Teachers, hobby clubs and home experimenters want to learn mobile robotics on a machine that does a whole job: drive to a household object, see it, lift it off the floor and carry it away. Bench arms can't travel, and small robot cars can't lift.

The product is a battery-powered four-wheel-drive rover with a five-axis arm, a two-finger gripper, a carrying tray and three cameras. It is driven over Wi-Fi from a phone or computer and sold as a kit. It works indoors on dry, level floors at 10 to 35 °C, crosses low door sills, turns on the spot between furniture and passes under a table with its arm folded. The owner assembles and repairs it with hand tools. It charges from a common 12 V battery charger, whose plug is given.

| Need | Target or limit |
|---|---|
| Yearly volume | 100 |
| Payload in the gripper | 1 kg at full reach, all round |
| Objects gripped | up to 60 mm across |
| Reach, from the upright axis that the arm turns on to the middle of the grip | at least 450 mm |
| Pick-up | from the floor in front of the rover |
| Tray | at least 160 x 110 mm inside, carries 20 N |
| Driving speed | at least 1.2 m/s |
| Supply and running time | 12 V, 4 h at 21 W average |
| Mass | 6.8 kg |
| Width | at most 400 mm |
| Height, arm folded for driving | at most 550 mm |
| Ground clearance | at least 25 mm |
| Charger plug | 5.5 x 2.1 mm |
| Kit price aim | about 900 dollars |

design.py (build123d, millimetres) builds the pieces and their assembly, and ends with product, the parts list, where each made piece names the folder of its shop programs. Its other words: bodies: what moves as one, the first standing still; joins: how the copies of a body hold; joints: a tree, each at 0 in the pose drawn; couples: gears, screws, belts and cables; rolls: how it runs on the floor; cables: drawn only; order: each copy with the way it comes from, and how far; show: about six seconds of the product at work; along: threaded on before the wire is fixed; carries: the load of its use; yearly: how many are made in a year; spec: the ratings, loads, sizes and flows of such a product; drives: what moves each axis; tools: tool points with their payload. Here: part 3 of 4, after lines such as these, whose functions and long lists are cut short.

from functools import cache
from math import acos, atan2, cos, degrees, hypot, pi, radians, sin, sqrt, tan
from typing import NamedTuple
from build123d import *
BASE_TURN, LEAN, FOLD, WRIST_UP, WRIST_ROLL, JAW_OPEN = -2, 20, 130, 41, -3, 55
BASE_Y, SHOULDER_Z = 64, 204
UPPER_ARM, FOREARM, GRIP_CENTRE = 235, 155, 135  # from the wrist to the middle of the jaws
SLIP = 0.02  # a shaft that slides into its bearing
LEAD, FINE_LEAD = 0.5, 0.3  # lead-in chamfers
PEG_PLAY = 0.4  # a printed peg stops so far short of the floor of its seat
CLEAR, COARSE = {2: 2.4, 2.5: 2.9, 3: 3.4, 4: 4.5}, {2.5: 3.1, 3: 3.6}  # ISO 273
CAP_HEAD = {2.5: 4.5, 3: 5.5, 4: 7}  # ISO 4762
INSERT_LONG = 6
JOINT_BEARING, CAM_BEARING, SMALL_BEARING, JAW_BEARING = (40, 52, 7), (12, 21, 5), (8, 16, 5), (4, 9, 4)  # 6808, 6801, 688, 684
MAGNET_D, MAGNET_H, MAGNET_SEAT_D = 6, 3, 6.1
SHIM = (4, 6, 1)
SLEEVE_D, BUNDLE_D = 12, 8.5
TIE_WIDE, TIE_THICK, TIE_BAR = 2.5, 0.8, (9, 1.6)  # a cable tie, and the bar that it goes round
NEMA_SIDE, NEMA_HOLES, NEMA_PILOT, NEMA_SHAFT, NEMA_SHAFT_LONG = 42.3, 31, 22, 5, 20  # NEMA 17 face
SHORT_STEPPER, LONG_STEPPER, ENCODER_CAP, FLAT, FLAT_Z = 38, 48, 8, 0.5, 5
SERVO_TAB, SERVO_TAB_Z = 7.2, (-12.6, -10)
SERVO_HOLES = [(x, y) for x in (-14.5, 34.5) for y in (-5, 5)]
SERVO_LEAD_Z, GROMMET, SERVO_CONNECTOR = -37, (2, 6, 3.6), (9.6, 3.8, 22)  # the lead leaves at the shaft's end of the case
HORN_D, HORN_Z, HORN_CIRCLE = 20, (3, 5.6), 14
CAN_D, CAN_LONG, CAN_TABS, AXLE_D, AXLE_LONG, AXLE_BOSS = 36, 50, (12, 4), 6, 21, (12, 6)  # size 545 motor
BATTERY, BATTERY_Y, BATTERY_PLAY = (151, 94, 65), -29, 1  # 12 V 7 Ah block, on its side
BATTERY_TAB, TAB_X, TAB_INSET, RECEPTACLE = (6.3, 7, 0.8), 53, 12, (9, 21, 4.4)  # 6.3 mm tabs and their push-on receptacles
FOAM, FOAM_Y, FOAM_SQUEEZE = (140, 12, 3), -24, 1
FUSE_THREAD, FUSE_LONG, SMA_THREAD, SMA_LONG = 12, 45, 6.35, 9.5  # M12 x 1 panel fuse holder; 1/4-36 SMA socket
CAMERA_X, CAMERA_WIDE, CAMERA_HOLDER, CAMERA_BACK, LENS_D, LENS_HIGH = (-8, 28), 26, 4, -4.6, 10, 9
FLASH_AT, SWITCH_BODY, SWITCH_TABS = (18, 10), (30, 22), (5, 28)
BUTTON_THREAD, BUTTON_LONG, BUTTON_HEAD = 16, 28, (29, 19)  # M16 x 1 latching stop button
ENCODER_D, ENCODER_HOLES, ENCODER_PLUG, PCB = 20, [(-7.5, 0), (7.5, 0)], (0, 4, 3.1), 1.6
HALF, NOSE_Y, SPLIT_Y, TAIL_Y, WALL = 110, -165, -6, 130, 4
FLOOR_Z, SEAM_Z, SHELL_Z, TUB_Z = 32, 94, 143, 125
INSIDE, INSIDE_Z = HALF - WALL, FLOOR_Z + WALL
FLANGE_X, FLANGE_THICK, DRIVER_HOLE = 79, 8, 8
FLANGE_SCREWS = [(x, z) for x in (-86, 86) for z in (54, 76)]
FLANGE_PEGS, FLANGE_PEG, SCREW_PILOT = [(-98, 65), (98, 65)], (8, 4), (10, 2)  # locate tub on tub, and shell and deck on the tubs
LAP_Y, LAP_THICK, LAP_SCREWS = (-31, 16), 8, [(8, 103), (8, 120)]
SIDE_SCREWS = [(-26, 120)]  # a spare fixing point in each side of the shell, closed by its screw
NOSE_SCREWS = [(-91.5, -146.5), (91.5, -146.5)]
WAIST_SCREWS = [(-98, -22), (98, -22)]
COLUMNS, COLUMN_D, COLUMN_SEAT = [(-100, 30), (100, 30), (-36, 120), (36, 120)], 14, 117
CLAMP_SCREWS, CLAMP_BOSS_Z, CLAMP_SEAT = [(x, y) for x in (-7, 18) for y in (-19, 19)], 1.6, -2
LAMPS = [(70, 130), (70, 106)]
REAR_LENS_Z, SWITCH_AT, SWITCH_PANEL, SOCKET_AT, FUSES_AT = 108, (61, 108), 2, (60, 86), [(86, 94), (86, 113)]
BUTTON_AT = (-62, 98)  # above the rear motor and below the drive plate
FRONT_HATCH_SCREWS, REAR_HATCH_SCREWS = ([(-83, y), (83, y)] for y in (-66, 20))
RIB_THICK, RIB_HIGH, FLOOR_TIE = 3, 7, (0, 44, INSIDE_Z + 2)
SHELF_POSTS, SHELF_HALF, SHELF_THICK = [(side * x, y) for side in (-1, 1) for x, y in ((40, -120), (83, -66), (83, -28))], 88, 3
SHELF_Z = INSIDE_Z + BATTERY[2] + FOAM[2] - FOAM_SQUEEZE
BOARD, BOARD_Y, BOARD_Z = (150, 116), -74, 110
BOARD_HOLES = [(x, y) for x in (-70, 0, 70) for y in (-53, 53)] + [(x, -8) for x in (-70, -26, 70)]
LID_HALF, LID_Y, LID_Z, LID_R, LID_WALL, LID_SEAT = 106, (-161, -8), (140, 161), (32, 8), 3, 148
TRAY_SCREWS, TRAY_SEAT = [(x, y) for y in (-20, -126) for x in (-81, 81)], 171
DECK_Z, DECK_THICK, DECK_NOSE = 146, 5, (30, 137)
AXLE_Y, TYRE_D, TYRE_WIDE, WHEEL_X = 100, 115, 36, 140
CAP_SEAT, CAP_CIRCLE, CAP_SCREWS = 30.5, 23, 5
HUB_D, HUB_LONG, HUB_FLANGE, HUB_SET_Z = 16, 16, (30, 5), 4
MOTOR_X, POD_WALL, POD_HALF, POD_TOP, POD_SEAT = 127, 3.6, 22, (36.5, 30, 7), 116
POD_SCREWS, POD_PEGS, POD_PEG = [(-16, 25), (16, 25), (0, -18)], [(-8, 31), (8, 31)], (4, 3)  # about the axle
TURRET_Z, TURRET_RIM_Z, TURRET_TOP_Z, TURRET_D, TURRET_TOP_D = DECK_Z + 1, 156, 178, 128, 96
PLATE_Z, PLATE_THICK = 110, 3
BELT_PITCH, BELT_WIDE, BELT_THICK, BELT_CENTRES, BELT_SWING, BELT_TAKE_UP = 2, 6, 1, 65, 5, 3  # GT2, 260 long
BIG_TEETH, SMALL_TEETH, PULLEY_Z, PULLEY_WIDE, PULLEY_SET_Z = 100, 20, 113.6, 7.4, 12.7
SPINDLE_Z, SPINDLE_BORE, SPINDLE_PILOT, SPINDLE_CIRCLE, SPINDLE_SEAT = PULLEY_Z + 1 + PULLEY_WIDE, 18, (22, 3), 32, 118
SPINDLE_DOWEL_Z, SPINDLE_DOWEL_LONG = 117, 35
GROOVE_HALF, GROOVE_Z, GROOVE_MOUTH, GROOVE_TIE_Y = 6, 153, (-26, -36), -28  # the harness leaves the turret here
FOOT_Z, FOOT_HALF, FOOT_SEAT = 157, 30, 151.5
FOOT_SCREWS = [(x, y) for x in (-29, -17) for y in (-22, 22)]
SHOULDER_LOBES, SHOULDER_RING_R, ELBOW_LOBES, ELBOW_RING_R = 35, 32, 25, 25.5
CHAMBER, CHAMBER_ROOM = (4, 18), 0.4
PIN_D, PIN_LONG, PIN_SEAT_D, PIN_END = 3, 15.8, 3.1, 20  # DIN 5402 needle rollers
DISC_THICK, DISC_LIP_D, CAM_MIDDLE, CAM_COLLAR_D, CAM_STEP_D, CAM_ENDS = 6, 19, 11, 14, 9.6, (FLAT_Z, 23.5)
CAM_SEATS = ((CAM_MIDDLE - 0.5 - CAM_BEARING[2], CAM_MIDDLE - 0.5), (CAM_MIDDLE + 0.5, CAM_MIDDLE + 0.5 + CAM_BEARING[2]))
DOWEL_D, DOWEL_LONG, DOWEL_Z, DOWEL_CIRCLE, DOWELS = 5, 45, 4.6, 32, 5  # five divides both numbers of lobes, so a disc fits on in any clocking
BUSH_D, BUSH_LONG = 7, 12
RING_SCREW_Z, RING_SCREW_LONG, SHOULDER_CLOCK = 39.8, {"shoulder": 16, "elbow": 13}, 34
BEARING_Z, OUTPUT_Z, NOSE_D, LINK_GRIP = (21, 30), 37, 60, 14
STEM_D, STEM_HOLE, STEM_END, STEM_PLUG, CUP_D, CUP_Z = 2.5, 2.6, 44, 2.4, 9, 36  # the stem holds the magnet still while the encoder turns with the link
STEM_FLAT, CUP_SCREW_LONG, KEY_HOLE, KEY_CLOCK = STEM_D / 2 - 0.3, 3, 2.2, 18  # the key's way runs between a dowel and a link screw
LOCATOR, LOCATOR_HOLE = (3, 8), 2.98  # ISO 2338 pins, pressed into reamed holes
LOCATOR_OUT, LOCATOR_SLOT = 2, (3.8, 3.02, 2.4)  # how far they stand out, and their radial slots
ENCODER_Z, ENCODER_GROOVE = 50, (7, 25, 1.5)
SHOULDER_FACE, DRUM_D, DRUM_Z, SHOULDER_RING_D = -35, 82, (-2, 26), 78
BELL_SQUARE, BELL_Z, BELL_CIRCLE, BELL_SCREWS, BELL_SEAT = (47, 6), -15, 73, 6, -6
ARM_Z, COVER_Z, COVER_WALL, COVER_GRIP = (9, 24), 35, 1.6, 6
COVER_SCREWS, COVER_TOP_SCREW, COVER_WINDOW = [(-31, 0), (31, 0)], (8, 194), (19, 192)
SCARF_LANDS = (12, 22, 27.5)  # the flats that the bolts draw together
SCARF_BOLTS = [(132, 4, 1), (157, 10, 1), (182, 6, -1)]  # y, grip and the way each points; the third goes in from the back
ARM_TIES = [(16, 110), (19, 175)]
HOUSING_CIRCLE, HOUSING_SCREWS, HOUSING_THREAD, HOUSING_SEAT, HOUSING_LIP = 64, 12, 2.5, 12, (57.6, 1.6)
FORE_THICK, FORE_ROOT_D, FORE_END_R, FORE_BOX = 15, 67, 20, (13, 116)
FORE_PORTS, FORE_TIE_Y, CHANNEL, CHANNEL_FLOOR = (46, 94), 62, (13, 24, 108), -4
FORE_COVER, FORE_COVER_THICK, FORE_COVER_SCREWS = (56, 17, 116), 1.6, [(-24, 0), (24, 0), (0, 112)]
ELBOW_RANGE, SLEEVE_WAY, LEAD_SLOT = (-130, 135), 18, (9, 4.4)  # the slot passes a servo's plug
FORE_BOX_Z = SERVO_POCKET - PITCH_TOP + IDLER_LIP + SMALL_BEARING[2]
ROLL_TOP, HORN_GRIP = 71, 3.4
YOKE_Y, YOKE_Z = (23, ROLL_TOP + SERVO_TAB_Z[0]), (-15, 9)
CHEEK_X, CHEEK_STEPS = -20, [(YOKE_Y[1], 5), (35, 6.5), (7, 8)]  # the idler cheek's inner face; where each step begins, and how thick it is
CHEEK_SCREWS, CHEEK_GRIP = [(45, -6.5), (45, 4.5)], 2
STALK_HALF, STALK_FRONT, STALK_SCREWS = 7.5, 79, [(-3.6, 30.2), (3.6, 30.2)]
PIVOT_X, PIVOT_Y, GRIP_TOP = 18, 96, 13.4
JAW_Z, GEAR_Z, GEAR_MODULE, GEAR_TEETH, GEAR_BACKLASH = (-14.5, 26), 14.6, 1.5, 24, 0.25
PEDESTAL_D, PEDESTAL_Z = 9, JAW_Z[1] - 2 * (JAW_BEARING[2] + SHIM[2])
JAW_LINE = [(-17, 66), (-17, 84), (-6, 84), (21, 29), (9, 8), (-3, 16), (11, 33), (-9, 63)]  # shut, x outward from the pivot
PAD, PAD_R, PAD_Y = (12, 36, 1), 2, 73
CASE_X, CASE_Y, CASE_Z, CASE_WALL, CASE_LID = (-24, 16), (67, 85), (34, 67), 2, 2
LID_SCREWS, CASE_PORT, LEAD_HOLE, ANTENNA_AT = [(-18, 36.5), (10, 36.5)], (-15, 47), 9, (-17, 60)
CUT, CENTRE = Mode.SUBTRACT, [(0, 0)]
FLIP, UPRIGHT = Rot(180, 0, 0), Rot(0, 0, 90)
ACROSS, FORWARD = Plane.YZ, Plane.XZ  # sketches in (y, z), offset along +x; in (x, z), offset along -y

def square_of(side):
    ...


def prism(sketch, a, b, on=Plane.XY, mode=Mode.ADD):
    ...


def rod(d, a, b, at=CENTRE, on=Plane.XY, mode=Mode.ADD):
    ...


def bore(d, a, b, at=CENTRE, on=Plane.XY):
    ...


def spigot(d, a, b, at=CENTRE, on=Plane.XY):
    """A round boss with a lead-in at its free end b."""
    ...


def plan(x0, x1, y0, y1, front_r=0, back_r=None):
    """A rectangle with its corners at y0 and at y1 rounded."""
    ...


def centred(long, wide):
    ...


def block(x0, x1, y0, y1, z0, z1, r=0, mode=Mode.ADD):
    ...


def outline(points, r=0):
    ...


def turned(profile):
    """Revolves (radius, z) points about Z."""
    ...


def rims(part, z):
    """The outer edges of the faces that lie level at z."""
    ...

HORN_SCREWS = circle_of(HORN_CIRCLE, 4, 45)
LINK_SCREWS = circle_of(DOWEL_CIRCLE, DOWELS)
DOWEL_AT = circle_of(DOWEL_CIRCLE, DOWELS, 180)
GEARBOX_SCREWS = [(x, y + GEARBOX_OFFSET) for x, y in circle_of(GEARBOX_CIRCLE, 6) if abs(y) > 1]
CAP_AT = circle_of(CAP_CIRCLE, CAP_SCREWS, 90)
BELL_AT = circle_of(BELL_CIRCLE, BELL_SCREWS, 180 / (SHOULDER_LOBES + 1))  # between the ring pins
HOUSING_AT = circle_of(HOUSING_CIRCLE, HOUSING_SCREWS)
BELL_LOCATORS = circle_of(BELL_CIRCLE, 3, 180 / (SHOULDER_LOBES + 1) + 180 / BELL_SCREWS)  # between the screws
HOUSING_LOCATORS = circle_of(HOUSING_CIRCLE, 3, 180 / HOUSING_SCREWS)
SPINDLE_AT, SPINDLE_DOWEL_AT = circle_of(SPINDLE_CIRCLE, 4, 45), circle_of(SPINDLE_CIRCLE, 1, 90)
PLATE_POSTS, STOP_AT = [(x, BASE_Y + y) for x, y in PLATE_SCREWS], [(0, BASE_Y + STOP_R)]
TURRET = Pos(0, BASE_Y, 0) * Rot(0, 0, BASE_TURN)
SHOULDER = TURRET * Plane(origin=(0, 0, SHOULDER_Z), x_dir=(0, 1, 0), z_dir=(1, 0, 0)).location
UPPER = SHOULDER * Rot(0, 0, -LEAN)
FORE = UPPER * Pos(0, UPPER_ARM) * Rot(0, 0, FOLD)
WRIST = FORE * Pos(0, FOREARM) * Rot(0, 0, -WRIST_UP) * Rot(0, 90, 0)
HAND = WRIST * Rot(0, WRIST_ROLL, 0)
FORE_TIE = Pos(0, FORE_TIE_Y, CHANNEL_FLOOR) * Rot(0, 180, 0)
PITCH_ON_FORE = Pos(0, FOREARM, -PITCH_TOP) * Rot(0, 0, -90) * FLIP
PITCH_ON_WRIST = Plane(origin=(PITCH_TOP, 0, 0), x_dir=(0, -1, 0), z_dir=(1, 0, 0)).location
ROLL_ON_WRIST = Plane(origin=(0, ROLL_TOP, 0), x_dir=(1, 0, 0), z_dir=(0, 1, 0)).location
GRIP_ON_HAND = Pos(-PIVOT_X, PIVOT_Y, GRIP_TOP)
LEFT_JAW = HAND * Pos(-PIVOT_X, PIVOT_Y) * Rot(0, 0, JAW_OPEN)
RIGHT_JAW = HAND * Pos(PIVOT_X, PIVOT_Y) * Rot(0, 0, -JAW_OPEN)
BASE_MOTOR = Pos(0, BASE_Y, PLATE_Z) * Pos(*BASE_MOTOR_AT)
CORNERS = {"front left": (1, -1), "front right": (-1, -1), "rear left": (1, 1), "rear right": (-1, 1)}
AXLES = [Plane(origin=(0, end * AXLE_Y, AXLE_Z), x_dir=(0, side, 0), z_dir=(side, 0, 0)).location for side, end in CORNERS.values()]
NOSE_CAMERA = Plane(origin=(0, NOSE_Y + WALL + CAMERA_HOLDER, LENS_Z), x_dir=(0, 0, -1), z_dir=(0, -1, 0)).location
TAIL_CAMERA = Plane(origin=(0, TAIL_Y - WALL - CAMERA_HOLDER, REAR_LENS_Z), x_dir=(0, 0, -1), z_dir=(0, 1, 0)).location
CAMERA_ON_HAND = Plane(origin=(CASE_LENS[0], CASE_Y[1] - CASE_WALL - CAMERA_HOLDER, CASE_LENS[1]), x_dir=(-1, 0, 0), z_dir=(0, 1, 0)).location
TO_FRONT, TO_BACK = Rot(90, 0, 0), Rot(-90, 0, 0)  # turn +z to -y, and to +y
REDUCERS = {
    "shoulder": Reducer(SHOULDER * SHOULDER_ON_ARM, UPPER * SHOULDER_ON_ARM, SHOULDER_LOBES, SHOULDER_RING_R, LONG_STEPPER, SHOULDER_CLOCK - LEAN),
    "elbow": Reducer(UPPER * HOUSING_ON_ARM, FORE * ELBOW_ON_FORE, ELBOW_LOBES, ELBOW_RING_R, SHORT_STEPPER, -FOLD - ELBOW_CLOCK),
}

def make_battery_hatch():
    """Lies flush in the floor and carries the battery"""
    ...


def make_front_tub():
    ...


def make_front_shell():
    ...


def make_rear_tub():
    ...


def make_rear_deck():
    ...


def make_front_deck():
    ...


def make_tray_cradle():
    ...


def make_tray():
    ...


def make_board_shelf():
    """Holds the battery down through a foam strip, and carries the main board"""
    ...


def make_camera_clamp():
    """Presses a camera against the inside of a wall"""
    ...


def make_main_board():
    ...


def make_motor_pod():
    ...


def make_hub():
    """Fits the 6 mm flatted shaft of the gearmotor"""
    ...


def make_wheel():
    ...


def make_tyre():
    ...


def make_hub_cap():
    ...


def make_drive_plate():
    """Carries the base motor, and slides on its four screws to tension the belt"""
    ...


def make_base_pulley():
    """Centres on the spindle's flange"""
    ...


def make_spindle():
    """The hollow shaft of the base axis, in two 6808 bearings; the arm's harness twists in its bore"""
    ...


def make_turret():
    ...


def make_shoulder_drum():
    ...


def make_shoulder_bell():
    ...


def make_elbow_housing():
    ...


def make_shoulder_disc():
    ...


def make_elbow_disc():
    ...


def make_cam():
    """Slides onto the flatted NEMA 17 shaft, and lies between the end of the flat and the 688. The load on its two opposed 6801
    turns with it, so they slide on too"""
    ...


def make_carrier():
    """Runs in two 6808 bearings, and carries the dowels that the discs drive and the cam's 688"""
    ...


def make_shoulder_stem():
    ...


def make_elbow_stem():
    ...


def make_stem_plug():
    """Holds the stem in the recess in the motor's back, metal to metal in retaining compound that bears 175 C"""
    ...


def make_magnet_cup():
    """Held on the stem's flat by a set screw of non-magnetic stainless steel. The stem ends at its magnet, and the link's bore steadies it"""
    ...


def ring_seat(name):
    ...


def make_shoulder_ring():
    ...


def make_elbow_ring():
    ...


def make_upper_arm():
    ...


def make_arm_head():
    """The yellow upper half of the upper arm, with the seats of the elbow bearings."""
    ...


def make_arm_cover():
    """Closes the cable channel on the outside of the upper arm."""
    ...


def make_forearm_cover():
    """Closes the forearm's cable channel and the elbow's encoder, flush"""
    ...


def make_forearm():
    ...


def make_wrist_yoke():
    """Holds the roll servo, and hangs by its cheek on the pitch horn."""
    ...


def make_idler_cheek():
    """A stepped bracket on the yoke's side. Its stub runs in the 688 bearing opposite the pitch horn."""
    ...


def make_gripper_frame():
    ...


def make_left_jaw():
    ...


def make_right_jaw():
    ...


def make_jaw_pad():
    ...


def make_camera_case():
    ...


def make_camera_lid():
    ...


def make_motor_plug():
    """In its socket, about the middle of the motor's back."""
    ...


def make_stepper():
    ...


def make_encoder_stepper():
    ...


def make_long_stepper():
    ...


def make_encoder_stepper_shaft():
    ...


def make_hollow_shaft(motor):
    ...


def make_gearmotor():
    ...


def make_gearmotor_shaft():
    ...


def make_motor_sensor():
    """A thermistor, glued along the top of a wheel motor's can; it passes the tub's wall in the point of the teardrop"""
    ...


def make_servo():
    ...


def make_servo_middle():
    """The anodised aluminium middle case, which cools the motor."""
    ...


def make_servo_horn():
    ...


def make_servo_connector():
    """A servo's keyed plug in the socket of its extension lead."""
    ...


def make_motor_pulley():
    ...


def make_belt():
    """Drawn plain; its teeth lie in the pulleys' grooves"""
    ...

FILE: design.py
def battery_tab(x, y, z, long, mode=Mode.ADD):
    wide, _, thick = BATTERY_TAB
    block(x - wide / 2, x + wide / 2, y, y + long, z - thick / 2, z + thick / 2, mode=mode)


def make_battery():
    long, wide, high = BATTERY
    with BuildPart() as battery:
        block(-long / 2, long / 2, -wide / 2, wide / 2, 0, high, 2)
        for z in (TAB_INSET, high - TAB_INSET):
            battery_tab(TAB_X, wide / 2, z, BATTERY_TAB[1])
    return battery.part


def make_receptacle():
    wide, long, thick = RECEPTACLE
    with BuildPart() as receptacle:
        prism(plan(-wide / 2, wide / 2, -thick / 2, thick / 2, 1), 0, -long, FORWARD)
        battery_tab(0, 0, 0, BATTERY_TAB[1] + 1, CUT)
    return receptacle.part


def make_foam_strip():
    with BuildPart() as strip:
        prism(centred(*FOAM[:2]), -FOAM[2], 0)
    return strip.part


def make_camera():
    side = CAMERA_WIDE / 2
    with BuildPart() as camera:
        block(*CAMERA_X, -side, side, -PCB, 0)
        block(-6.5, 6.5, -6.5, 6.5, 0, CAMERA_HOLDER)
        spigot(LENS_D, CAMERA_HOLDER, LENS_HIGH)
        bore(6, LENS_HIGH - 1, LENS_HIGH)
        rod(3, 0, 1, [FLASH_AT])
        block(-5, 13, -8, 8, CAMERA_BACK, -PCB)
        block(17.5, 24.5, -8.5, -3.5, CAMERA_BACK - 1, -PCB)  # keyed socket
    return camera.part


def make_encoder():
    with BuildPart() as encoder:
        rod(ENCODER_D, 0, PCB)
        block(-2, 2, -2.5, 2.5, -1.5, 0)
        block(-3.5, 3.5, -1, ENCODER_PLUG[1], PCB, PCB + 3)  # keyed socket, open to +y
        bore(CLEAR[2], 0, PCB, ENCODER_HOLES)
    return encoder.part


def make_magnet():
    with BuildPart() as magnet:
        rod(MAGNET_D, 0, MAGNET_H)
        chamfer(magnet.edges().filter_by(GeomType.CIRCLE), 0.2)
    return magnet.part


@cache
def bearing_ring(size, outer):
    inside, outside, wide = size
    split = inside + 0.32 * (outside - inside)
    with BuildPart() as ring:
        rod(outside if outer else split, 0, wide)
        bore(split + 0.5 if outer else inside, 0, wide)
    return ring.part


def make_dowel(long=DOWEL_LONG):
    with BuildPart() as dowel:
        rod(DOWEL_D, 0, long)
        chamfer(dowel.edges().filter_by(GeomType.CIRCLE), LEAD)
    return dowel.part


def make_locating_pin():
    with BuildPart() as pin:
        rod(LOCATOR[0], 0, LOCATOR[1])
        chamfer(pin.edges().filter_by(GeomType.CIRCLE), FINE_LEAD)
    return pin.part


def make_ring_pin():
    with BuildPart() as pin:
        rod(PIN_D, 0, PIN_LONG)
        chamfer(pin.edges().filter_by(GeomType.CIRCLE), FINE_LEAD)
    return pin.part


def make_bush():
    with BuildPart() as bush:
        rod(BUSH_D, 0, BUSH_LONG)
        chamfer(bush.edges().filter_by(GeomType.CIRCLE), FINE_LEAD)
        bore(DOWEL_D + 2 * SLIP, 0, BUSH_LONG)
    return bush.part


def make_shim():
    inside, outside, thick = SHIM
    with BuildPart() as shim:
        rod(outside, 0, thick)
        bore(inside + 0.1, 0, thick)
    return shim.part


def make_cable_tie():
    """Drawn without its head"""
    half, deep = TIE_BAR[0] / 2, TIE_BAR[1]
    with BuildPart() as tie:
        for grow, mode in ((TIE_THICK, Mode.ADD), (0, CUT)):
            prism(plan(-half - grow, half + grow, -deep - grow, BUNDLE_D + grow, grow, BUNDLE_D / 2 + grow), -TIE_WIDE / 2, TIE_WIDE / 2, FORWARD, mode)
    return tie.part


def make_spacer():
    with BuildPart() as spacer:
        rod(6, 0, TUB_Z - PLATE_Z - PLATE_THICK)
        bore(3.2, 0, TUB_Z - PLATE_Z - PLATE_THICK)
    return spacer.part


def make_lamp():
    with BuildPart() as lamp:
        rod(5, 1, 8.6)
        fillet(rims(lamp.part, 8.6), 2.4)
        rod(5.8, 0, 1)
        block(-1.5, 1.5, -0.25, 0.25, -4, 0)
    return lamp.part

def make_main_switch():
    (long, wide), (pitch, deep) = SWITCH_BODY, SWITCH_TABS
    with BuildPart() as switch:
        prism(centred(long + 3, wide + 3), 0, 2)
        prism(centred(long, wide), 10 - deep, 0)
        prism(outline([(3 - long / 2, 2), (long / 2 - 3, 2), (long / 2 - 3, 7), (3 - long / 2, 3)]), 2 - wide / 2, wide / 2 - 2, FORWARD)
        for x in (-pitch, pitch):
            block(x - 0.4, x + 0.4, -BATTERY_TAB[0] / 2, BATTERY_TAB[0] / 2, -deep, 10 - deep)
        for side in (-1, 1):  # barbs
            x = side * long / 2
            prism(outline([(x, -SWITCH_PANEL), (x + side * 0.5, -SWITCH_PANEL), (x, -9)]), -4, 4, FORWARD)
    return switch.part


def make_fuse_holder():
    with BuildPart() as holder:
        r = FUSE_THREAD / 2
        turned([(0, 7 - FUSE_LONG), (r - 0.6, 7 - FUSE_LONG), (r - 0.6, -12), (r, -12), (r, 0), (8, 0), (8, 1.5), (5.5, 2.5), (0, 2.5)])
        block(-4, 4, -0.6, 0.6, 1, 2.5, mode=CUT)
        for x in (-3, 3):
            block(x - 0.4, x + 0.4, -2.4, 2.4, -FUSE_LONG, 7 - FUSE_LONG)
    return holder.part


def make_stop_button():
    r, (head, high) = BUTTON_THREAD / 2, BUTTON_HEAD
    with BuildPart() as button:
        turned([(0, -BUTTON_LONG), (r - 0.6, -BUTTON_LONG), (r - 0.6, -12), (r, -12), (r, 0), (r + 3, 0), (r + 3, 4), (r, 6), (r, 8),
                (head / 2, 10), (head / 2, high - 4), (head / 2 - 4, high), (0, high)])
    return button.part


def make_charging_socket():
    with BuildPart() as socket:
        turned([(0, -13), (3.25, -13), (3.25, -8), (4, -8), (4, 0), (5, 0), (5, 2), (2.85, 2), (2.85, -7), (1, -7), (1, 1), (0, 1)])
    return socket.part


def make_nut(thread, flats, thick):
    with BuildPart() as nut:
        with BuildSketch():
            RegularPolygon(flats / 2, 6, major_radius=False)
            Circle(thread / 2, mode=CUT)
        extrude(amount=thick)
    return nut.part


def make_antenna_socket():
    with BuildPart() as socket:
        with BuildSketch(Plane.XY.offset(-CASE_LID)):
            RegularPolygon(4, 6, major_radius=False)
        extrude(amount=-1.5)
        rod(SMA_THREAD, -CASE_LID, SMA_LONG)
        bore(4.6, SMA_LONG - 2, SMA_LONG)
    return socket.part


def make_antenna():
    """Its nut is screwed on the socket's last 4 mm."""
    with BuildPart() as antenna:
        turned([(SMA_THREAD / 2, -4), (4, -4), (4, 2), (3, 4), (2.5, 8), (0, 8), (0, 0), (SMA_THREAD / 2, 0)])
        fillet(rims(antenna.part, 8), 2)
    return antenna.part


@cache
def make_insert(size):
    with BuildPart() as insert:
        rod(size + 1, -INSERT_LONG, 0)
        bore(size, -INSERT_LONG, 0)
    return insert.part


@cache
def make_screw(name):
    standard, size = name.split()
    d, long = map(float, size.lstrip("M").split("x"))
    with BuildPart() as screw:
        if standard == "TAPPING":
            turned([(0, -long), (0.1 * d, -long), (d / 2, 0.8 * d - long), (d / 2, 0), (0.95 * d, 0), (0.95 * d, 0.48 * d), (0.63 * d, 0.83 * d), (0, 0.83 * d)])
            top = 0.83 * d
        else:
            head = {"ISO4762": [(d / 2, 0), (CAP_HEAD[d] / 2, 0), (CAP_HEAD[d] / 2, 0.9 * d), (CAP_HEAD[d] / 2 - 0.08 * d, d)],
                    "ISO7380": [(d / 2, 0), (0.95 * d, 0), (0.95 * d, 0.08 * d), (0.75 * d, 0.35 * d), (0.42 * d, 0.55 * d)],
                    "ISO10642": [(d / 2, -0.62 * d), (1.12 * d, 0)], "ISO4026": [(d / 2, 0)]}[standard]
            top = head[-1][1]
            turned([(0, -long), (0.38 * d, -long), (d / 2, 0.12 * d - long), *head, (0, top)])
        with BuildSketch(Plane.XY.offset(top)):
            if standard == "TAPPING":
                Rectangle(d, 0.22 * d)
                Rectangle(0.22 * d, d)
            else:
                RegularPolygon({"ISO4762": 0.4, "ISO4026": 0.25}.get(standard, 0.33) * d, 6, major_radius=False)
        extrude(amount=-0.35 * d, mode=CUT)
    return screw.part


# ================================================================ screws and their inserts
class Fixing(NamedTuple):
    """Screws of one size that go in together. With a host, each has a brass insert in it, grip under its head."""
    screw: str
    body: str
    seats: list
    grip: float = 0
    host: str = ""


def heads(frame, points, z, way=1):
    """Places for screw heads that bear at z and face along way."""
    return [frame * Pos(x, y, z) * (Rot() if way > 0 else FLIP) for x, y in points]


WORLD, SIDE, FRONT = Location(), ACROSS.location, FORWARD.location
PITCH_SERVO, ROLL_SERVO, GRIP_SERVO = FORE * PITCH_ON_FORE, WRIST * ROLL_ON_WRIST, HAND * GRIP_ON_HAND
HORNS = [WRIST * PITCH_ON_WRIST, HAND * ROLL_ON_WRIST, LEFT_JAW * Pos(0, 0, GRIP_TOP)]
HORN_SEAT, TAB = HORN_Z[1] + HORN_GRIP, SERVO_TAB_Z[1] - SERVO_TAB_Z[0]
SHOULDER_BOX, ELBOW_BOX = (r.housing for r in REDUCERS.values())
MOTOR_PULLEY = BASE_MOTOR * Pos(0, 0, PULLEY_Z - PLATE_Z)
CARRIES = {"shoulder": ("turret", "upper arm"), "elbow": ("upper arm", "forearm")}  # the bodies of housing and output

# Screws in metal threads, the set screws above all, go in with medium threadlocker
FIXINGS = {
    "flange": Fixing("ISO4762 M4x16", "chassis", heads(FRONT, FLANGE_SCREWS, -SPLIT_Y - FLANGE_THICK, -1), FLANGE_THICK, "Front tub-1"),
    "left lap": Fixing("ISO7380 M3x10", "chassis", heads(SIDE, LAP_SCREWS, HALF), WALL, "Front shell-1"),
    "right lap": Fixing("ISO7380 M3x10", "chassis", heads(SIDE, LAP_SCREWS, -HALF, -1), WALL, "Front shell-1"),
    "left side": Fixing("ISO7380 M3x6", "chassis", heads(SIDE, SIDE_SCREWS, HALF), 0, "Front shell-1"),
    "right side": Fixing("ISO7380 M3x6", "chassis", heads(SIDE, SIDE_SCREWS, -HALF, -1), 0, "Front shell-1"),
    "front deck": Fixing("ISO4762 M4x60", "chassis", heads(WORLD, NOSE_SCREWS + WAIST_SCREWS, LID_SEAT), LID_SEAT - SEAM_Z - SCREW_PILOT[1], "Front tub-1"),
    "tray": Fixing("ISO4762 M2.5x16", "chassis", heads(WORLD, TRAY_SCREWS, TRAY_SEAT), TRAY_SEAT - LID_Z[1], "Front deck-1"),
    "rear deck": Fixing("ISO4762 M4x16", "chassis", heads(WORLD, COLUMNS, COLUMN_SEAT, -1), TUB_Z + SCREW_PILOT[1] + PEG_PLAY - COLUMN_SEAT, "Rear deck-1"),
    "front hatch": Fixing("ISO10642 M3x10", "chassis", heads(WORLD, FRONT_HATCH_SCREWS, FLOOR_Z, -1), WALL, "Front tub-1"),
    "rear hatch": Fixing("ISO10642 M3x10", "chassis", heads(WORLD, REAR_HATCH_SCREWS, FLOOR_Z, -1), WALL, "Rear tub-1"),
    "shelf": Fixing("ISO7380 M3x8", "chassis", heads(WORLD, SHELF_POSTS, SHELF_Z + SHELF_THICK), SHELF_THICK, "Front tub-1"),
    "board": Fixing("ISO7380 M3x8", "chassis", heads(Pos(0, BOARD_Y), BOARD_HOLES, BOARD_Z + PCB), PCB, "Board shelf-1"),
    "nose camera": Fixing("TAPPING 2.2x9.5", "chassis", heads(NOSE_CAMERA, CLAMP_SCREWS, CLAMP_SEAT, -1)),
    "tail camera": Fixing("TAPPING 2.2x9.5", "chassis", heads(TAIL_CAMERA, CLAMP_SCREWS, CLAMP_SEAT, -1)),
    "drive plate": Fixing("ISO4762 M3x20", "chassis", heads(WORLD, PLATE_POSTS, PLATE_Z, -1), TUB_Z - PLATE_Z, "Rear deck-1"),
    "base motor": Fixing("ISO7380 M3x6", "chassis", heads(BASE_MOTOR, square_of(NEMA_HOLES), PLATE_THICK)),
    "base pulley": Fixing("ISO4026 M3x5", "base rotor", heads(MOTOR_PULLEY * SIDE, [(0, PULLEY_SET_Z)], FLAT - NEMA_SHAFT / 2 - 5, -1)),
    "base stop": Fixing("ISO4762 M4x6", "chassis", heads(WORLD, STOP_AT, DECK_Z), 0, "Rear deck-1"),
    "spindle": Fixing("ISO4762 M4x35", "turret", heads(TURRET, SPINDLE_AT, SPINDLE_SEAT, -1), TURRET_Z - SPINDLE_SEAT, "Turret-1"),
    "drum foot": Fixing("ISO4762 M4x12", "turret", heads(TURRET, FOOT_SCREWS, FOOT_SEAT, -1), FOOT_Z - FOOT_SEAT, "Shoulder drum-1"),
    "bell": Fixing("ISO4762 M3x10", "turret", heads(SHOULDER_BOX, BELL_AT, BELL_SEAT, -1), DRUM_Z[0] - BELL_SEAT, "Shoulder drum-1"),
    "elbow housing": Fixing(f"ISO4762 M{HOUSING_THREAD}x12", "upper arm", heads(ELBOW_BOX, HOUSING_AT, HOUSING_SEAT, -1), CHAMBER[1] - HOUSING_SEAT, "Arm head-1"),
    "cover": Fixing("ISO7380 M3x12", "upper arm", heads(UPPER, COVER_SCREWS, ARM_Z[1] + COVER_GRIP), COVER_GRIP, "Upper arm-1"),
    "cover top": Fixing("ISO7380 M3x12", "upper arm", heads(UPPER, [COVER_TOP_SCREW], ARM_Z[1] - COVER_GRIP, -1), COVER_GRIP, "Arm cover-1"),
    "forearm cover": Fixing("TAPPING 2.2x6.5", "forearm", heads(FORE, FORE_COVER_SCREWS, -FORE_THICK, -1)),
    "pitch servo": Fixing("ISO7380 M3x8", "forearm", heads(PITCH_SERVO, SERVO_HOLES, SERVO_TAB_Z[1]), TAB, "Forearm-1"),
    "pitch horn": Fixing("ISO7380 M3x6", "wrist", heads(HORNS[0], HORN_SCREWS, HORN_SEAT)),
    "cheek": Fixing("ISO7380 M3x8", "wrist", heads(WRIST * SIDE, CHEEK_SCREWS, CHEEK_X - CHEEK_GRIP, -1), CHEEK_GRIP, "Wrist yoke-1"),
    "roll servo": Fixing("ISO7380 M3x8", "wrist", heads(ROLL_SERVO, SERVO_HOLES, SERVO_TAB_Z[1]), TAB, "Wrist yoke-1"),
    "roll horn": Fixing("ISO7380 M3x6", "hand", heads(HORNS[1], HORN_SCREWS, HORN_SEAT)),
    "grip servo": Fixing("ISO7380 M3x8", "hand", heads(GRIP_SERVO, SERVO_HOLES, SERVO_TAB_Z[0], -1), TAB, "Gripper frame-1"),
    "grip horn": Fixing("ISO7380 M3x6", "left jaw", heads(HORNS[2], HORN_SCREWS, HORN_SEAT)),
    "jaw pivot": Fixing("ISO7380 M4x16", "hand", heads(HAND, [(PIVOT_X, PIVOT_Y)], JAW_Z[1] + SHIM[2]), JAW_Z[1] + SHIM[2] - PEDESTAL_Z, "Gripper frame-1"),
    "camera case": Fixing("ISO7380 M3x12", "hand", heads(HAND * FRONT, STALK_SCREWS, -CASE_Y[1], -1), CASE_Y[1] - STALK_FRONT, "Gripper frame-1"),
    "camera lid": Fixing("TAPPING 2.2x6.5", "hand", heads(HAND * FRONT, LID_SCREWS, CASE_LID - CASE_Y[0])),
}
for k, (standard, land, (y, grip, toward)) in enumerate(zip(("ISO7380", "ISO4762", "ISO4762"), SCARF_LANDS, SCARF_BOLTS), 1):
    head = heads(UPPER * SIDE, [(y, sum(ARM_Z) / 2)], land - toward * grip, -toward)
    FIXINGS[f"scarf {k}"] = Fixing(f"{standard} M4x{grip + INSERT_LONG}", "upper arm", head, grip, "Upper arm-1" if toward > 0 else "Arm head-1")
for corner, axle in zip(CORNERS, AXLES):
    FIXINGS |= {
        f"{corner} pod": Fixing("ISO4762 M3x12", "chassis", heads(axle, POD_SCREWS, POD_SEAT), POD_SEAT - HALF, corner.split()[0].capitalize() + " tub-1"),
        f"{corner} motor": Fixing("ISO7380 M3x8", "chassis", heads(axle, GEARBOX_SCREWS, MOTOR_X + POD_WALL)),
        f"{corner} hub": Fixing("ISO4026 M3x5", corner, heads(axle * Pos(0, 0, WHEEL_X) * FRONT, [(0, HUB_SET_Z)], AXLE_D / 2 - FLAT + 5)),
        f"{corner} cap": Fixing("ISO4762 M3x35", corner, heads(axle, CAP_AT, WHEEL_X + CAP_SEAT)),
    }
for name, reducer in REDUCERS.items():
    fixed, moving = CARRIES[name]
    FIXINGS |= {
        f"{name} motor": Fixing("ISO10642 M3x8", fixed, heads(reducer.housing, square_of(NEMA_HOLES), CHAMBER[0])),
        f"{name} cup": Fixing(f"ISO4026 M3x{CUP_SCREW_LONG}", fixed, heads(reducer.stem * SIDE, [(0, RING_SCREW_Z)], STEM_FLAT + CUP_SCREW_LONG)),
        f"{name} encoder": Fixing("TAPPING 2.2x6.5", moving, heads(reducer.link, ENCODER_HOLES, ENCODER_Z + PCB)),
        f"{name} ring": Fixing(f"TAPPING 2.2x{RING_SCREW_LONG[name]}", moving, heads(reducer.output * SIDE, [(0, RING_SCREW_Z)], ring_seat(name), -1)),
        f"{name} link": Fixing("ISO4762 M3x20", moving, heads(reducer.output, LINK_SCREWS, OUTPUT_Z + LINK_GRIP)),
    }
SCREW_KINDS = {"ISO4762": "Cap screw", "ISO7380": "Button screw", "ISO10642": "Countersunk screw", "ISO4026": "Set screw", "TAPPING": "Tapping screw"}


def screw_piece(screw):
    standard, size = screw.split()
    return f"{SCREW_KINDS[standard]} {size}"


def insert_size(fixing):
    return float(fixing.screw.split(" M")[1].split("x")[0]) if fixing.host else 0


def screws(screw):
    return [place * make_screw(screw) for f in FIXINGS.values() if f.screw == screw for place in f.seats]


def inserts(size):
    return [place * Pos(0, 0, -f.grip) * make_insert(size) for f in FIXINGS.values() if insert_size(f) == size for place in f.seats]


def copies_of(key, piece):
    """The names of one fixing's screws or inserts, which are numbered on through the list."""
    every = [k for k, f in FIXINGS.items() if piece(f) == piece(FIXINGS[key]) for _ in f.seats]
    return [f"{piece(FIXINGS[key])}-{n}" for n, k in enumerate(every, 1) if k == key]


def screw_names(key):
    return copies_of(key, lambda f: screw_piece(f.screw))


def insert_names(key):
    return copies_of(key, lambda f: f"Insert M{insert_size(f):g}") if FIXINGS[key].host else []


# ================================================================ assembly
JOINT_BEARINGS = [TURRET * Pos(0, 0, z) for z in (TUB_Z, TURRET_Z - JOINT_BEARING[2])] + [r.housing * Pos(0, 0, z) for r in REDUCERS.values() for z in BEARING_Z]
CAM_BEARINGS = [r.eccentric(k) * Pos(0, 0, CAM_SEATS[k][0]) for r in REDUCERS.values() for k in (0, 1)]
SMALL_BEARINGS = [r.output * Pos(0, 0, CHAMBER[1]) for r in REDUCERS.values()] + [FORE * Pos(0, FOREARM, FORE_BOX_Z - SMALL_BEARING[2])]
SHIMS = [RIGHT_JAW * Pos(0, 0, PEDESTAL_Z + k * (SHIM[2] + JAW_BEARING[2])) for k in range(3)]
JAW_BEARINGS = [place * Pos(0, 0, SHIM[2]) for place in SHIMS[:2]]
WHEELS = [axle * Pos(0, 0, WHEEL_X) for axle in AXLES]
PADS = [jaw * Pos(side * JAW_LINE[0][0], PAD_Y, sum(JAW_Z) / 2) * Rot(0, -90 * side, 0) * Rot(0, 0, 90) for jaw, side in ((LEFT_JAW, -1), (RIGHT_JAW, 1))]
SWITCH, SOCKET, BUTTON, *FUSES = (Pos(x, TAIL_Y, z) * TO_BACK for x, z in (SWITCH_AT, SOCKET_AT, BUTTON_AT, *FUSES_AT))
ANTENNA = HAND * Pos(ANTENNA_AT[0], CASE_Y[0] - CASE_LID, ANTENNA_AT[1]) * TO_FRONT
TIES = {  # the print that each tie goes round, its body and its place
    "Rear tub-1": ("chassis", Pos(*FLOOR_TIE)), "Turret-1": ("turret", TURRET * Pos(0, GROOVE_TIE_Y, GROOVE_Z)),
    "Upper arm-1": ("upper arm", UPPER * Pos(*ARM_TIES[0], ARM_Z[1])), "Arm head-1": ("upper arm", UPPER * Pos(*ARM_TIES[1], ARM_Z[1])),
    "Forearm-1": ("forearm", FORE * FORE_TIE),
}
RECEPTACLES = [Pos(TAB_X, BATTERY_Y + BATTERY[1] / 2 + 0.5, INSIDE_Z + z) for z in (BATTERY[2] - TAB_INSET, TAB_INSET)]  # plus, minus
CONNECTORS = [  # of pitch, roll and grip servo; z runs from the extension to the servo's own lead
    FORE * Pos(0, FORE_TIE_Y + 16, FORE_COVER_THICK + SERVO_CONNECTOR[1] / 2 - FORE_THICK) * TO_BACK,
    WRIST * Pos(16, ROLL_TOP + SERVO_LEAD_Z, YOKE_Z[0] - SERVO_CONNECTOR[1] / 2) * SIDE * FLIP, HAND * Pos(-30, 105, -38) * Rot(0, 0, -38) * Rot(0, -35, 0),
]
MOTOR_BACKS = {"base": BASE_MOTOR * Rot(0, 0, -90) * Pos(0, 0, -LONG_STEPPER), **{name: r.housing * Pos(0, 0, -r.motor) for name, r in REDUCERS.items()}}
LOCATORS = [box * Pos(x, y, face - LOCATOR_OUT) for box, at, face in ((SHOULDER_BOX, BELL_LOCATORS, DRUM_Z[0]), (ELBOW_BOX, HOUSING_LOCATORS, CHAMBER[1])) for x, y in at]
LAMP_PLACES = [Pos(x, NOSE_Y + WALL + 1, z) * TO_FRONT for x, z in LAMPS]


def placed(make, places):
    piece = make()
    return [place * piece for place in places]


def rings(size, outer, places):
    return [place * bearing_ring(size, outer) for place in places]


if __name__ == "__main__":
    shoulder, elbow = REDUCERS.values()
    assembly = Compound(children=[
        make_rear_tub(),  # Rear tub-1
        make_front_tub(),  # Front tub-1
        make_front_shell(),  # Front shell-1
        make_rear_deck(),  # Rear deck-1
        make_front_deck(),  # Front deck-1
        make_tray_cradle(),  # Tray cradle-1
        make_tray(),  # Tray-1
        Pos(0, BATTERY_Y, INSIDE_Z) * make_battery(),  # Battery-1
        *placed(make_receptacle, RECEPTACLES),  # Receptacle
        make_battery_hatch(),  # Battery hatch-1
        make_board_shelf(),  # Board shelf-1
        Pos(0, FOAM_Y, SHELF_Z) * make_foam_strip(),  # Foam strip-1
        Pos(0, BOARD_Y, BOARD_Z) * make_main_board(),  # Main board-1
        *placed(make_camera, [NOSE_CAMERA, TAIL_CAMERA, HAND * CAMERA_ON_HAND]),  # Camera
        *placed(make_camera_clamp, [NOSE_CAMERA, TAIL_CAMERA]),  # Camera clamp
        LAMP_PLACES[0] * make_lamp(),  # Green lamp-1
        LAMP_PLACES[1] * make_lamp(),  # Clear lamp-1
        SWITCH * make_main_switch(),  # Main switch-1
        SOCKET * make_charging_socket(),  # Charging socket-1
        SOCKET * Pos(0, 0, -WALL) * FLIP * make_nut(8, 13, 4),  # Socket nut-1
        FUSES[0] * make_fuse_holder(),  # Main fuse-1
        FUSES[1] * make_fuse_holder(),  # Charging fuse-1
        *[place * Pos(0, 0, -WALL) * FLIP * make_nut(FUSE_THREAD, 14, 3) for place in FUSES],  # Fuse nut
        BUTTON * make_stop_button(),  # Stop button-1
        BUTTON * Pos(0, 0, -WALL) * FLIP * make_nut(BUTTON_THREAD, 18, 3),  # Button nut-1
        *placed(make_motor_pod, AXLES),  # Motor pod
        *placed(make_gearmotor, [axle * Pos(0, 0, MOTOR_X) for axle in AXLES]),  # Gearmotor
        *placed(make_gearmotor_shaft, [axle * Pos(0, 0, MOTOR_X) * Rot(0, 0, 90) for axle in AXLES]),  # Gearmotor shaft
        *placed(make_motor_sensor, [axle * Pos(0, 0, MOTOR_X) for axle in AXLES]),  # Motor sensor
        *placed(make_hub, WHEELS),  # Hub
        *placed(make_wheel, WHEELS),  # Wheel
        *placed(make_tyre, WHEELS),  # Tyre
        *placed(make_hub_cap, WHEELS),  # Hub cap
        Pos(0, BASE_Y, PLATE_Z) * make_drive_plate(),  # Drive plate-1
        *placed(make_spacer, [Pos(x, y, PLATE_Z + PLATE_THICK) for x, y in PLATE_POSTS]),  # Spacer
        BASE_MOTOR * Rot(0, 0, -90) * make_encoder_stepper(),  # Encoder stepper-1
        BASE_MOTOR * make_encoder_stepper_shaft(),  # Encoder stepper shaft-1
        elbow.housing * make_stepper(),  # Stepper-1
        elbow.cam * make_hollow_shaft(SHORT_STEPPER),  # Stepper shaft-1
        shoulder.housing * make_long_stepper(),  # Long stepper-1
        shoulder.cam * make_hollow_shaft(LONG_STEPPER),  # Long stepper shaft-1
        *placed(make_motor_plug, MOTOR_BACKS.values()),  # Motor plug
        MOTOR_PULLEY * make_motor_pulley(),  # Motor pulley-1
        Pos(0, BASE_Y, PULLEY_Z + 1 + (PULLEY_WIDE - BELT_WIDE) / 2) * Rot(0, 0, BELT_SWING) * make_belt(),  # Belt-1
        TURRET * make_base_pulley(),  # Base pulley-1
        TURRET * make_spindle(),  # Spindle-1
        TURRET * Pos(*SPINDLE_DOWEL_AT[0], SPINDLE_DOWEL_Z) * make_dowel(SPINDLE_DOWEL_LONG),  # Spindle dowel-1
        TURRET * make_turret(),  # Turret-1
        *placed(make_encoder, [r.link * Pos(0, 0, ENCODER_Z) for r in REDUCERS.values()]),  # Encoder
        *placed(make_magnet, [r.housing * Pos(0, 0, STEM_END) for r in REDUCERS.values()]),  # Magnet
        *placed(make_magnet_cup, [r.stem for r in REDUCERS.values()]),  # Magnet cup
        *placed(make_stem_plug, [r.housing * Pos(0, 0, -r.motor) for r in REDUCERS.values()]),  # Stem plug
        shoulder.stem * make_shoulder_stem(),  # Shoulder stem-1
        elbow.stem * make_elbow_stem(),  # Elbow stem-1
        shoulder.housing * make_shoulder_drum(),  # Shoulder drum-1
        shoulder.housing * make_shoulder_bell(),  # Shoulder bell-1
        *placed(make_shoulder_disc, [shoulder.disc(0), shoulder.disc(1)]),  # Shoulder disc
        shoulder.output * make_shoulder_ring(),  # Shoulder ring-1
        elbow.housing * make_elbow_housing(),  # Elbow housing-1
        *placed(make_elbow_disc, [elbow.disc(0), elbow.disc(1)]),  # Elbow disc
        elbow.output * make_elbow_ring(),  # Elbow ring-1
        *placed(make_cam, [r.cam for r in REDUCERS.values()]),  # Cam
        *placed(make_carrier, [r.output for r in REDUCERS.values()]),  # Carrier
        *placed(make_dowel, [r.output * Pos(x, y, DOWEL_Z) for r in REDUCERS.values() for x, y in DOWEL_AT]),  # Dowel
        *placed(make_bush, [r.output * Pos(x, y, CAM_MIDDLE - BUSH_LONG / 2) for r in REDUCERS.values() for x, y in DOWEL_AT]),  # Bush
        *placed(make_ring_pin, shoulder.pins() + elbow.pins()),  # Ring pin
        *placed(make_locating_pin, LOCATORS),  # Locating pin
        UPPER * UPRIGHT * make_upper_arm(),  # Upper arm-1
        UPPER * make_arm_head(),  # Arm head-1
        UPPER * UPRIGHT * make_arm_cover(),  # Arm cover-1
        FORE * UPRIGHT * make_forearm(),  # Forearm-1
        FORE * make_forearm_cover(),  # Forearm cover-1
        PITCH_SERVO * make_servo(),  # Pitch servo-1
        PITCH_SERVO * make_servo_middle(),  # Pitch servo middle case-1
        HORNS[0] * make_servo_horn(),  # Pitch servo horn-1
        *placed(make_servo, [ROLL_SERVO, GRIP_SERVO]),  # Servo
        *placed(make_servo_middle, [ROLL_SERVO, GRIP_SERVO]),  # Servo middle case
        *placed(make_servo_horn, HORNS[1:]),  # Servo horn
        *placed(make_servo_connector, CONNECTORS),  # Servo connector
        WRIST * make_wrist_yoke(),  # Wrist yoke-1
        WRIST * make_idler_cheek(),  # Idler cheek-1
        HAND * make_gripper_frame(),  # Gripper frame-1
        LEFT_JAW * make_left_jaw(),  # Left jaw-1
        RIGHT_JAW * make_right_jaw(),  # Right jaw-1
        *placed(make_shim, SHIMS),  # Shim
        *placed(make_jaw_pad, PADS),  # Jaw pad
        HAND * make_camera_case(),  # Camera case-1
        HAND * make_camera_lid(),  # Camera lid-1
        ANTENNA * make_antenna_socket(),  # Antenna socket-1
        ANTENNA * make_nut(SMA_THREAD, 8, 2),  # Antenna nut-1
        ANTENNA * Pos(0, 0, SMA_LONG) * make_antenna(),  # Antenna-1
        *placed(make_cable_tie, [place for _, place in TIES.values()]),  # Cable tie
        *rings(JOINT_BEARING, False, JOINT_BEARINGS),  # Joint bearing inner
        *rings(JOINT_BEARING, True, JOINT_BEARINGS),  # Joint bearing outer
        *rings(CAM_BEARING, False, CAM_BEARINGS),  # Cam bearing inner
        *rings(CAM_BEARING, True, CAM_BEARINGS),  # Cam bearing outer
        *rings(SMALL_BEARING, False, SMALL_BEARINGS),  # Small bearing inner
        *rings(SMALL_BEARING, True, SMALL_BEARINGS),  # Small bearing outer
        *rings(JAW_BEARING, False, JAW_BEARINGS),  # Jaw bearing inner
        *rings(JAW_BEARING, True, JAW_BEARINGS),  # Jaw bearing outer
        *inserts(2.5),  # Insert M2.5
        *inserts(3),  # Insert M3
        *inserts(4),  # Insert M4
        *screws("ISO4762 M2.5x12"),  # Cap screw M2.5x12
        *screws("ISO4762 M2.5x16"),  # Cap screw M2.5x16
        *screws("ISO4762 M3x10"),  # Cap screw M3x10

        *screws("ISO4762 M3x12"),  # Cap screw M3x12
        *screws("ISO4762 M3x20"),  # Cap screw M3x20
        *screws("ISO4762 M3x35"),  # Cap screw M3x35
        *screws("ISO4762 M4x6"),  # Cap screw M4x6
        *screws("ISO4762 M4x12"),  # Cap screw M4x12
        *screws("ISO4762 M4x16"),  # Cap screw M4x16
        *screws("ISO4762 M4x35"),  # Cap screw M4x35
        *screws("ISO4762 M4x60"),  # Cap screw M4x60
        *screws("ISO7380 M3x6"),  # Button screw M3x6
        *screws("ISO7380 M3x8"),  # Button screw M3x8
        *screws("ISO7380 M3x10"),  # Button screw M3x10
        *screws("ISO7380 M3x12"),  # Button screw M3x12
        *screws("ISO7380 M4x10"),  # Button screw M4x10
        *screws("ISO7380 M4x16"),  # Button screw M4x16
        *screws("ISO10642 M3x8"),  # Countersunk screw M3x8
        *screws("ISO10642 M3x10"),  # Countersunk screw M3x10
        *screws("ISO4026 M3x3"),  # Set screw M3x3
        *screws("ISO4026 M3x5"),  # Set screw M3x5
        *screws("TAPPING 2.2x6.5"),  # Tapping screw 2.2x6.5
        *screws("TAPPING 2.2x9.5"),  # Tapping screw 2.2x9.5
        *screws("TAPPING 2.2x13"),  # Tapping screw 2.2x13
        *screws("TAPPING 2.2x16"),  # Tapping screw 2.2x16
    ])


# ================================================================ what moves, and how it goes together
def point(frame, x=0, y=0, z=0):
    return list((frame * Pos(x, y, z)).position)


def way(frame, x=0, y=0, z=1):
    return list((frame * Pos(x, y, z)).position - frame.position)


def named(piece, *numbers):
    return [f"{piece}-{n}" for n in numbers]


def one(*pieces, n=1):
    return [f"{piece}-{n}" for piece in pieces]


def bearing(kind, n):
    return one(f"{kind} bearing inner", f"{kind} bearing outer", n=n)


def dowels(k, piece="Dowel"):
    return named(piece, *range(DOWELS * (k - 1) + 1, DOWELS * k + 1))


def ring_pins(k):
    counts = [0, SHOULDER_LOBES + 1, SHOULDER_LOBES + ELBOW_LOBES + 2]
    return named("Ring pin", *range(counts[k - 1] + 1, counts[k] + 1))


def locators(k):
    return named("Locating pin", 3 * k - 2, 3 * k - 1, 3 * k)


MOTORS = {
    "base": one("Encoder stepper", "Encoder stepper shaft"), "shoulder": one("Long stepper", "Long stepper shaft"), "elbow": one("Stepper", "Stepper shaft"),
    "wrist pitch": one("Pitch servo", "Pitch servo middle case", "Pitch servo horn"),
    "wrist roll": one("Servo", "Servo middle case", "Servo horn"), "grip": one("Servo", "Servo middle case", "Servo horn", n=2),
}
BODIES = {
    "chassis": ["Rear tub-1"],
    **{corner: one("Gearmotor shaft", "Hub", "Wheel", "Tyre", "Hub cap", n=n) for n, corner in enumerate(CORNERS, 1)},
    "base rotor": one("Encoder stepper shaft", "Motor pulley"),
    "turret": one("Turret", "Spindle", "Spindle dowel", "Base pulley", "Shoulder drum", "Shoulder bell", "Long stepper") + named("Joint bearing inner", 1, 2),
    "upper arm": one("Upper arm", "Arm head", "Arm cover", "Shoulder ring", "Elbow housing", "Stepper"),
    "forearm": one("Forearm", "Forearm cover", "Elbow ring", "Pitch servo", "Pitch servo middle case", "Servo connector") + ["Small bearing outer-3"],
    "wrist": one("Wrist yoke", "Idler cheek", "Pitch servo horn", "Servo", "Servo middle case") + ["Small bearing inner-3", "Servo connector-2"],
    "hand": one("Gripper frame", "Camera case", "Camera lid", "Antenna socket", "Antenna nut", "Antenna", "Servo horn") + one("Servo", "Servo middle case", n=2)
    + one("Camera", "Servo connector", n=3) + named("Jaw bearing inner", 1, 2) + named("Shim", 1, 2, 3),
    "left jaw": ["Left jaw-1", "Jaw pad-1", "Servo horn-2"],
    "right jaw": ["Right jaw-1", "Jaw pad-2"] + named("Jaw bearing outer", 1, 2),
}
JOINS = [[insert, f.host, "press"] for key, f in FIXINGS.items() for insert in insert_names(key)] + [
    *([f"Tyre-{n}", f"Wheel-{n}", "press"] for n in range(1, 5)),  # stretched on
    *([f"Joint bearing inner-{n}", "Spindle-1", "press"] for n in (1, 2)),
    *([f"Joint bearing outer-{n}", "Rear deck-1", "press"] for n in (1, 2)),
    *([f"Jaw bearing outer-{n}", "Right jaw-1", "press"] for n in (1, 2)),
    ["Small bearing outer-3", "Forearm-1", "press"], ["Spindle dowel-1", "Spindle-1", "press"],
    ["Foam strip-1", "Board shelf-1", "glue"], ["Jaw pad-1", "Left jaw-1", "glue"], ["Jaw pad-2", "Right jaw-1", "glue"],
    ["Green lamp-1", "Front shell-1", "glue"], ["Clear lamp-1", "Front shell-1", "glue"],
    *([f"Motor sensor-{n}", f"Gearmotor-{n}", "glue"] for n in range(1, 5)),
    ["Main switch-1", "Rear tub-1", "snap"], *([f"Receptacle-{n}", "Battery-1", "clamp"] for n in (1, 2)),
    *([f"Motor plug-{n}", MOTORS[name][0], "press"] for n, name in enumerate(MOTOR_BACKS, 1)),  # a friction lock
]
for n, (host, (body, _)) in enumerate(TIES.items(), 1):
    BODIES[body].append(f"Cable tie-{n}")
    JOINS.append([f"Cable tie-{n}", host, "tie"])


def hinge(name, on, moves, frame, axis=(0, 0, 1), z=0, travel=None):
    return {"name": name, "type": "hinge", "on": on, "moves": moves, "at": point(frame, z=z), "axis": way(frame, *axis)} | ({"range": travel} if travel else {})


# Each range is that of the joint alone. The controller keeps the arm off tray and floor and, as the base stands only 36 mm ahead of the rear axle, holds the
# centre of mass 15 mm inside the wheels, by the joint encoders and the load that the grip is set for
#   1 kg: full reach to the front and to both sides, and with the pads up to 230 behind the rear axle (the rover would tip at 340)
#   0.5 kg: up to 400 behind it.  0.3 kg and less: everywhere
#   With the arm stretched out the rover starts and stops at 1 m/s2 at most, which asks 0.9 N m of the base
JOINTS = [
    *(hinge(corner, "chassis", corner, axle, (0, 0, side), MOTOR_X) for (corner, (side, _)), axle in zip(CORNERS.items(), AXLES)),
    hinge("base", "chassis", "turret", TURRET, z=TURRET_Z - 11, travel=[-170 - BASE_TURN, 170 - BASE_TURN]),
    hinge("base rotor", "chassis", "base rotor", BASE_MOTOR),
    hinge("shoulder", "turret", "upper arm", SHOULDER, travel=[LEAN - 90, LEAN + 90]),
    hinge("elbow", "upper arm", "forearm", FORE, z=ARM_Z[0], travel=[end - FOLD for end in ELBOW_RANGE]),
    hinge("wrist pitch", "forearm", "wrist", FORE * Pos(0, FOREARM), travel=[WRIST_UP - 90, WRIST_UP + 90]),
    hinge("wrist roll", "wrist", "hand", ROLL_SERVO, travel=[-90 - WRIST_ROLL, 90 - WRIST_ROLL]),
    hinge("grip", "hand", "left jaw", GRIP_SERVO, (0, 0, -1), travel=[0, JAW_OPEN]),
    hinge("right jaw", "hand", "right jaw", SHIMS[1]),
]
COUPLES = [
    {"follows": "base rotor", "drive": "base", "between": ["Motor pulley-1", "Base pulley-1"], "belt": "Belt-1"},
    {"follows": "right jaw", "drive": "grip", "ratio": 1, "between": ["Right jaw-1", "Left jaw-1"]},
]
for k, (name, reducer) in enumerate(REDUCERS.items(), 1):
    (fixed, moving), cam, stem_copy = CARRIES[name], f"{name} cam", f"{name.capitalize()} stem-1"
    bearing_housing, pins, bush = {"shoulder": "Shoulder drum-1", "elbow": "Arm head-1"}[name], ring_pins(k), dowels(k, "Bush")[0]
    axis = (0, 0, round(way(reducer.housing)[0]))
    BODIES[cam] = [MOTORS[name][1], *one("Cam", "Small bearing inner", n=k), *named("Cam bearing inner", 2 * k - 1, 2 * k)]
    BODIES[fixed] += named("Joint bearing outer", 2 * k + 1, 2 * k + 2) + pins + locators(k) + one("Stem plug", "Magnet cup", "Magnet", n=k) + [stem_copy, f"Motor plug-{k + 1}"]
    BODIES[moving] += one("Carrier", "Encoder", "Small bearing outer", n=k) + dowels(k) + dowels(k, "Bush") + named("Joint bearing inner", 2 * k + 1, 2 * k + 2)
    JOINTS.append(hinge(cam, fixed, cam, reducer.housing, axis))
    COUPLES.append({"follows": cam, "drive": name, "ratio": -reducer.lobes, "between": [f"{name.capitalize()} disc-1", bush], "planet": True})
    JOINS += [[dowel, f"Carrier-{k}", "press"] for dowel in dowels(k)] + [[f"Small bearing outer-{k}", f"Carrier-{k}", "press"]]
    JOINS += [[f"Stem plug-{k}", MOTORS[name][0], "glue"], [stem_copy, f"Stem plug-{k}", "glue"], [f"Magnet-{k}", f"Magnet cup-{k}", "glue"]]
    JOINS += [[pin, bearing_housing, "press"] for pin in locators(k)]
    for j in (1, 2):
        body, disc, n = f"{name} disc {j}", f"{name.capitalize()} disc-{j}", 2 * k - 2 + j
        BODIES[body] = [disc, f"Cam bearing outer-{n}"]
        JOINTS.append(hinge(body, cam, body, reducer.eccentric(j - 1), axis, sum(CAM_SEATS[j - 1]) / 2))
        COUPLES.append({"follows": body, "drive": cam, "ratio": -len(pins) / reducer.lobes, "between": [disc, bush], "planet": True})
        JOINS += [[f"Cam bearing outer-{n}", disc, "press"], [f"Joint bearing outer-{n + 2}", bearing_housing, "press"], [f"Joint bearing inner-{n + 2}", f"Carrier-{k}", "press"]]
for key, fixing in FIXINGS.items():
    BODIES[fixing.body] += screw_names(key) + insert_names(key)


def put(copies, frame=WORLD, side=(0, 0, 1), travel=40):
    return {"put": [copies] if isinstance(copies, str) else copies, "from": way(frame, *side), "travel": travel}


def drive_in(key):
    fixing = FIXINGS[key]
    return put(screw_names(key), fixing.seats[0], travel=float(fixing.screw.split("x")[1]) + 8)


def with_inserts(host):
    """A print, and its inserts melted in."""
    return [{"put": [host]}] + [put(insert_names(key), f.seats[0], travel=10) for key, f in FIXINGS.items() if f.host == host]


def group(name, *steps):
    return {"group": name, "steps": list(steps)}


UP, DOWN, AHEAD, BEHIND = (0, 0, 1), (0, 0, -1), (0, 1, 0), (0, -1, 0)


def reducer_groups(k, name):
    """The carrier with its first 6808 and its dowels, pressed in until the ram meets a spacer on the flange, and the discs with their bearings."""
    frame, disc = REDUCERS[name].housing, f"{name.capitalize()} disc"
    return [group(f"{name} carrier", {"put": [f"Carrier-{k}"]}, put(bearing("Joint", 2 * k + 1), frame), put(bearing("Small", k), frame, DOWN), put(dowels(k), frame, DOWN, 60)),
            *(group(f"{name} disc {j}", {"put": [f"{disc}-{j}"]}, put(bearing("Cam", 2 * k - 2 + j), frame, (0, 0, 3 - 2 * j), 15)) for j in (1, 2))]


def motor_steps(k, name, mount):
    """The motor in its mount. Plug and stem are glued into it on the bench, where its shaft can be spun by hand, and stay with it."""
    frame = REDUCERS[name].housing
    return [{"put": [mount]}, put(MOTORS[name], frame, DOWN), drive_in(f"{name} motor"),
            group(f"{name} stem", {"put": [f"Stem plug-{k}"]}, put(f"{name.capitalize()} stem-1", frame, travel=10)), put(f"@{name} stem", frame, DOWN, 100)]


def gearing_steps(k, name, side):
    """Goes in from the chamber's open side, greased and in view; nothing is pressed."""
    frame, (first, second) = REDUCERS[name].housing, (1, 2)[::side[2]]
    return [put(copies, frame, side, 50) for copies in (ring_pins(k), f"@{name} disc {first}", f"Cam-{k}", f"@{name} disc {second}", dowels(k, "Bush"))]


def output_steps(k, name, host):
    """Both 6808 go in under a ram that bears on their two rings at once."""
    frame = REDUCERS[name].housing
    return [*with_inserts(host), put(locators(k), frame, DOWN, 10), put(f"@{name} carrier", frame, DOWN, 60), put(bearing("Joint", 2 * k + 2), frame),
            put(f"{name.capitalize()} ring-1", frame), drive_in(f"{name} ring")]


def encoder_steps(k, name):
    """The cup's screw is tightened through the output ring. Once it is slackened, motor and stem draw out together and the gearing lies open."""
    frame = REDUCERS[name].housing
    return [group(f"{name} magnet", {"put": [f"Magnet cup-{k}"]}, put(f"Magnet-{k}", frame, travel=10), drive_in(f"{name} cup")), put(f"@{name} magnet", frame, travel=25),
            put(f"Encoder-{k}", frame, travel=15), drive_in(f"{name} encoder")]


def plug_in(name):
    return put(f"Motor plug-{list(MOTOR_BACKS).index(name) + 1}", MOTOR_BACKS[name], (1, 0, 0), 8)


def camera_steps(n, frame, key):
    return [put(f"Camera-{n}", frame, DOWN, 20), put(f"Camera clamp-{n}", frame, DOWN, 20), drive_in(key)]


ORDER = [
    *with_inserts("Rear tub-1"), *camera_steps(2, TAIL_CAMERA, "tail camera"),
    put(one("Main switch", "Charging socket", "Main fuse", "Charging fuse", "Stop button"), SOCKET, travel=50),
    put(["Socket nut-1", *named("Fuse nut", 1, 2), "Button nut-1"], SOCKET, DOWN, 45),
    group("front tub", *with_inserts("Front tub-1")), put("@front tub", side=BEHIND), drive_in("flange"),
    *(step for n, (corner, axle) in enumerate(zip(CORNERS, AXLES), 1) for step in (
        group(f"{corner} drive", {"put": [f"Motor pod-{n}"]}, put(one("Gearmotor", "Gearmotor shaft", n=n), axle, DOWN, 80), drive_in(f"{corner} motor"),
              put(f"Motor sensor-{n}", axle, AHEAD, 10)),
        put(f"@{corner} drive", axle, travel=80), drive_in(f"{corner} pod"))),
    group("shelf", *with_inserts("Board shelf-1"), put("Foam strip-1", side=DOWN, travel=10)), put("@shelf"), drive_in("shelf"), put("Main board-1"), drive_in("board"),
    group("front shell", *with_inserts("Front shell-1"), *camera_steps(1, NOSE_CAMERA, "nose camera"), put(one("Green lamp", "Clear lamp"), NOSE_CAMERA, DOWN, 15)),
    put("@front shell", travel=50), *map(drive_in, ("left lap", "right lap", "left side", "right side")),
    # While the tub is open, wheel motors and their thermistors, switch, stop button, fuses, socket, cameras and lamps are plugged in, and the arm's harness is plugged to the board and tied to the floor.
    {"put": ["Cable tie-1"], "in_place": "tied"},
    *reducer_groups(1, "shoulder"), group("shoulder motor", *motor_steps(1, "shoulder", "Shoulder bell-1")),
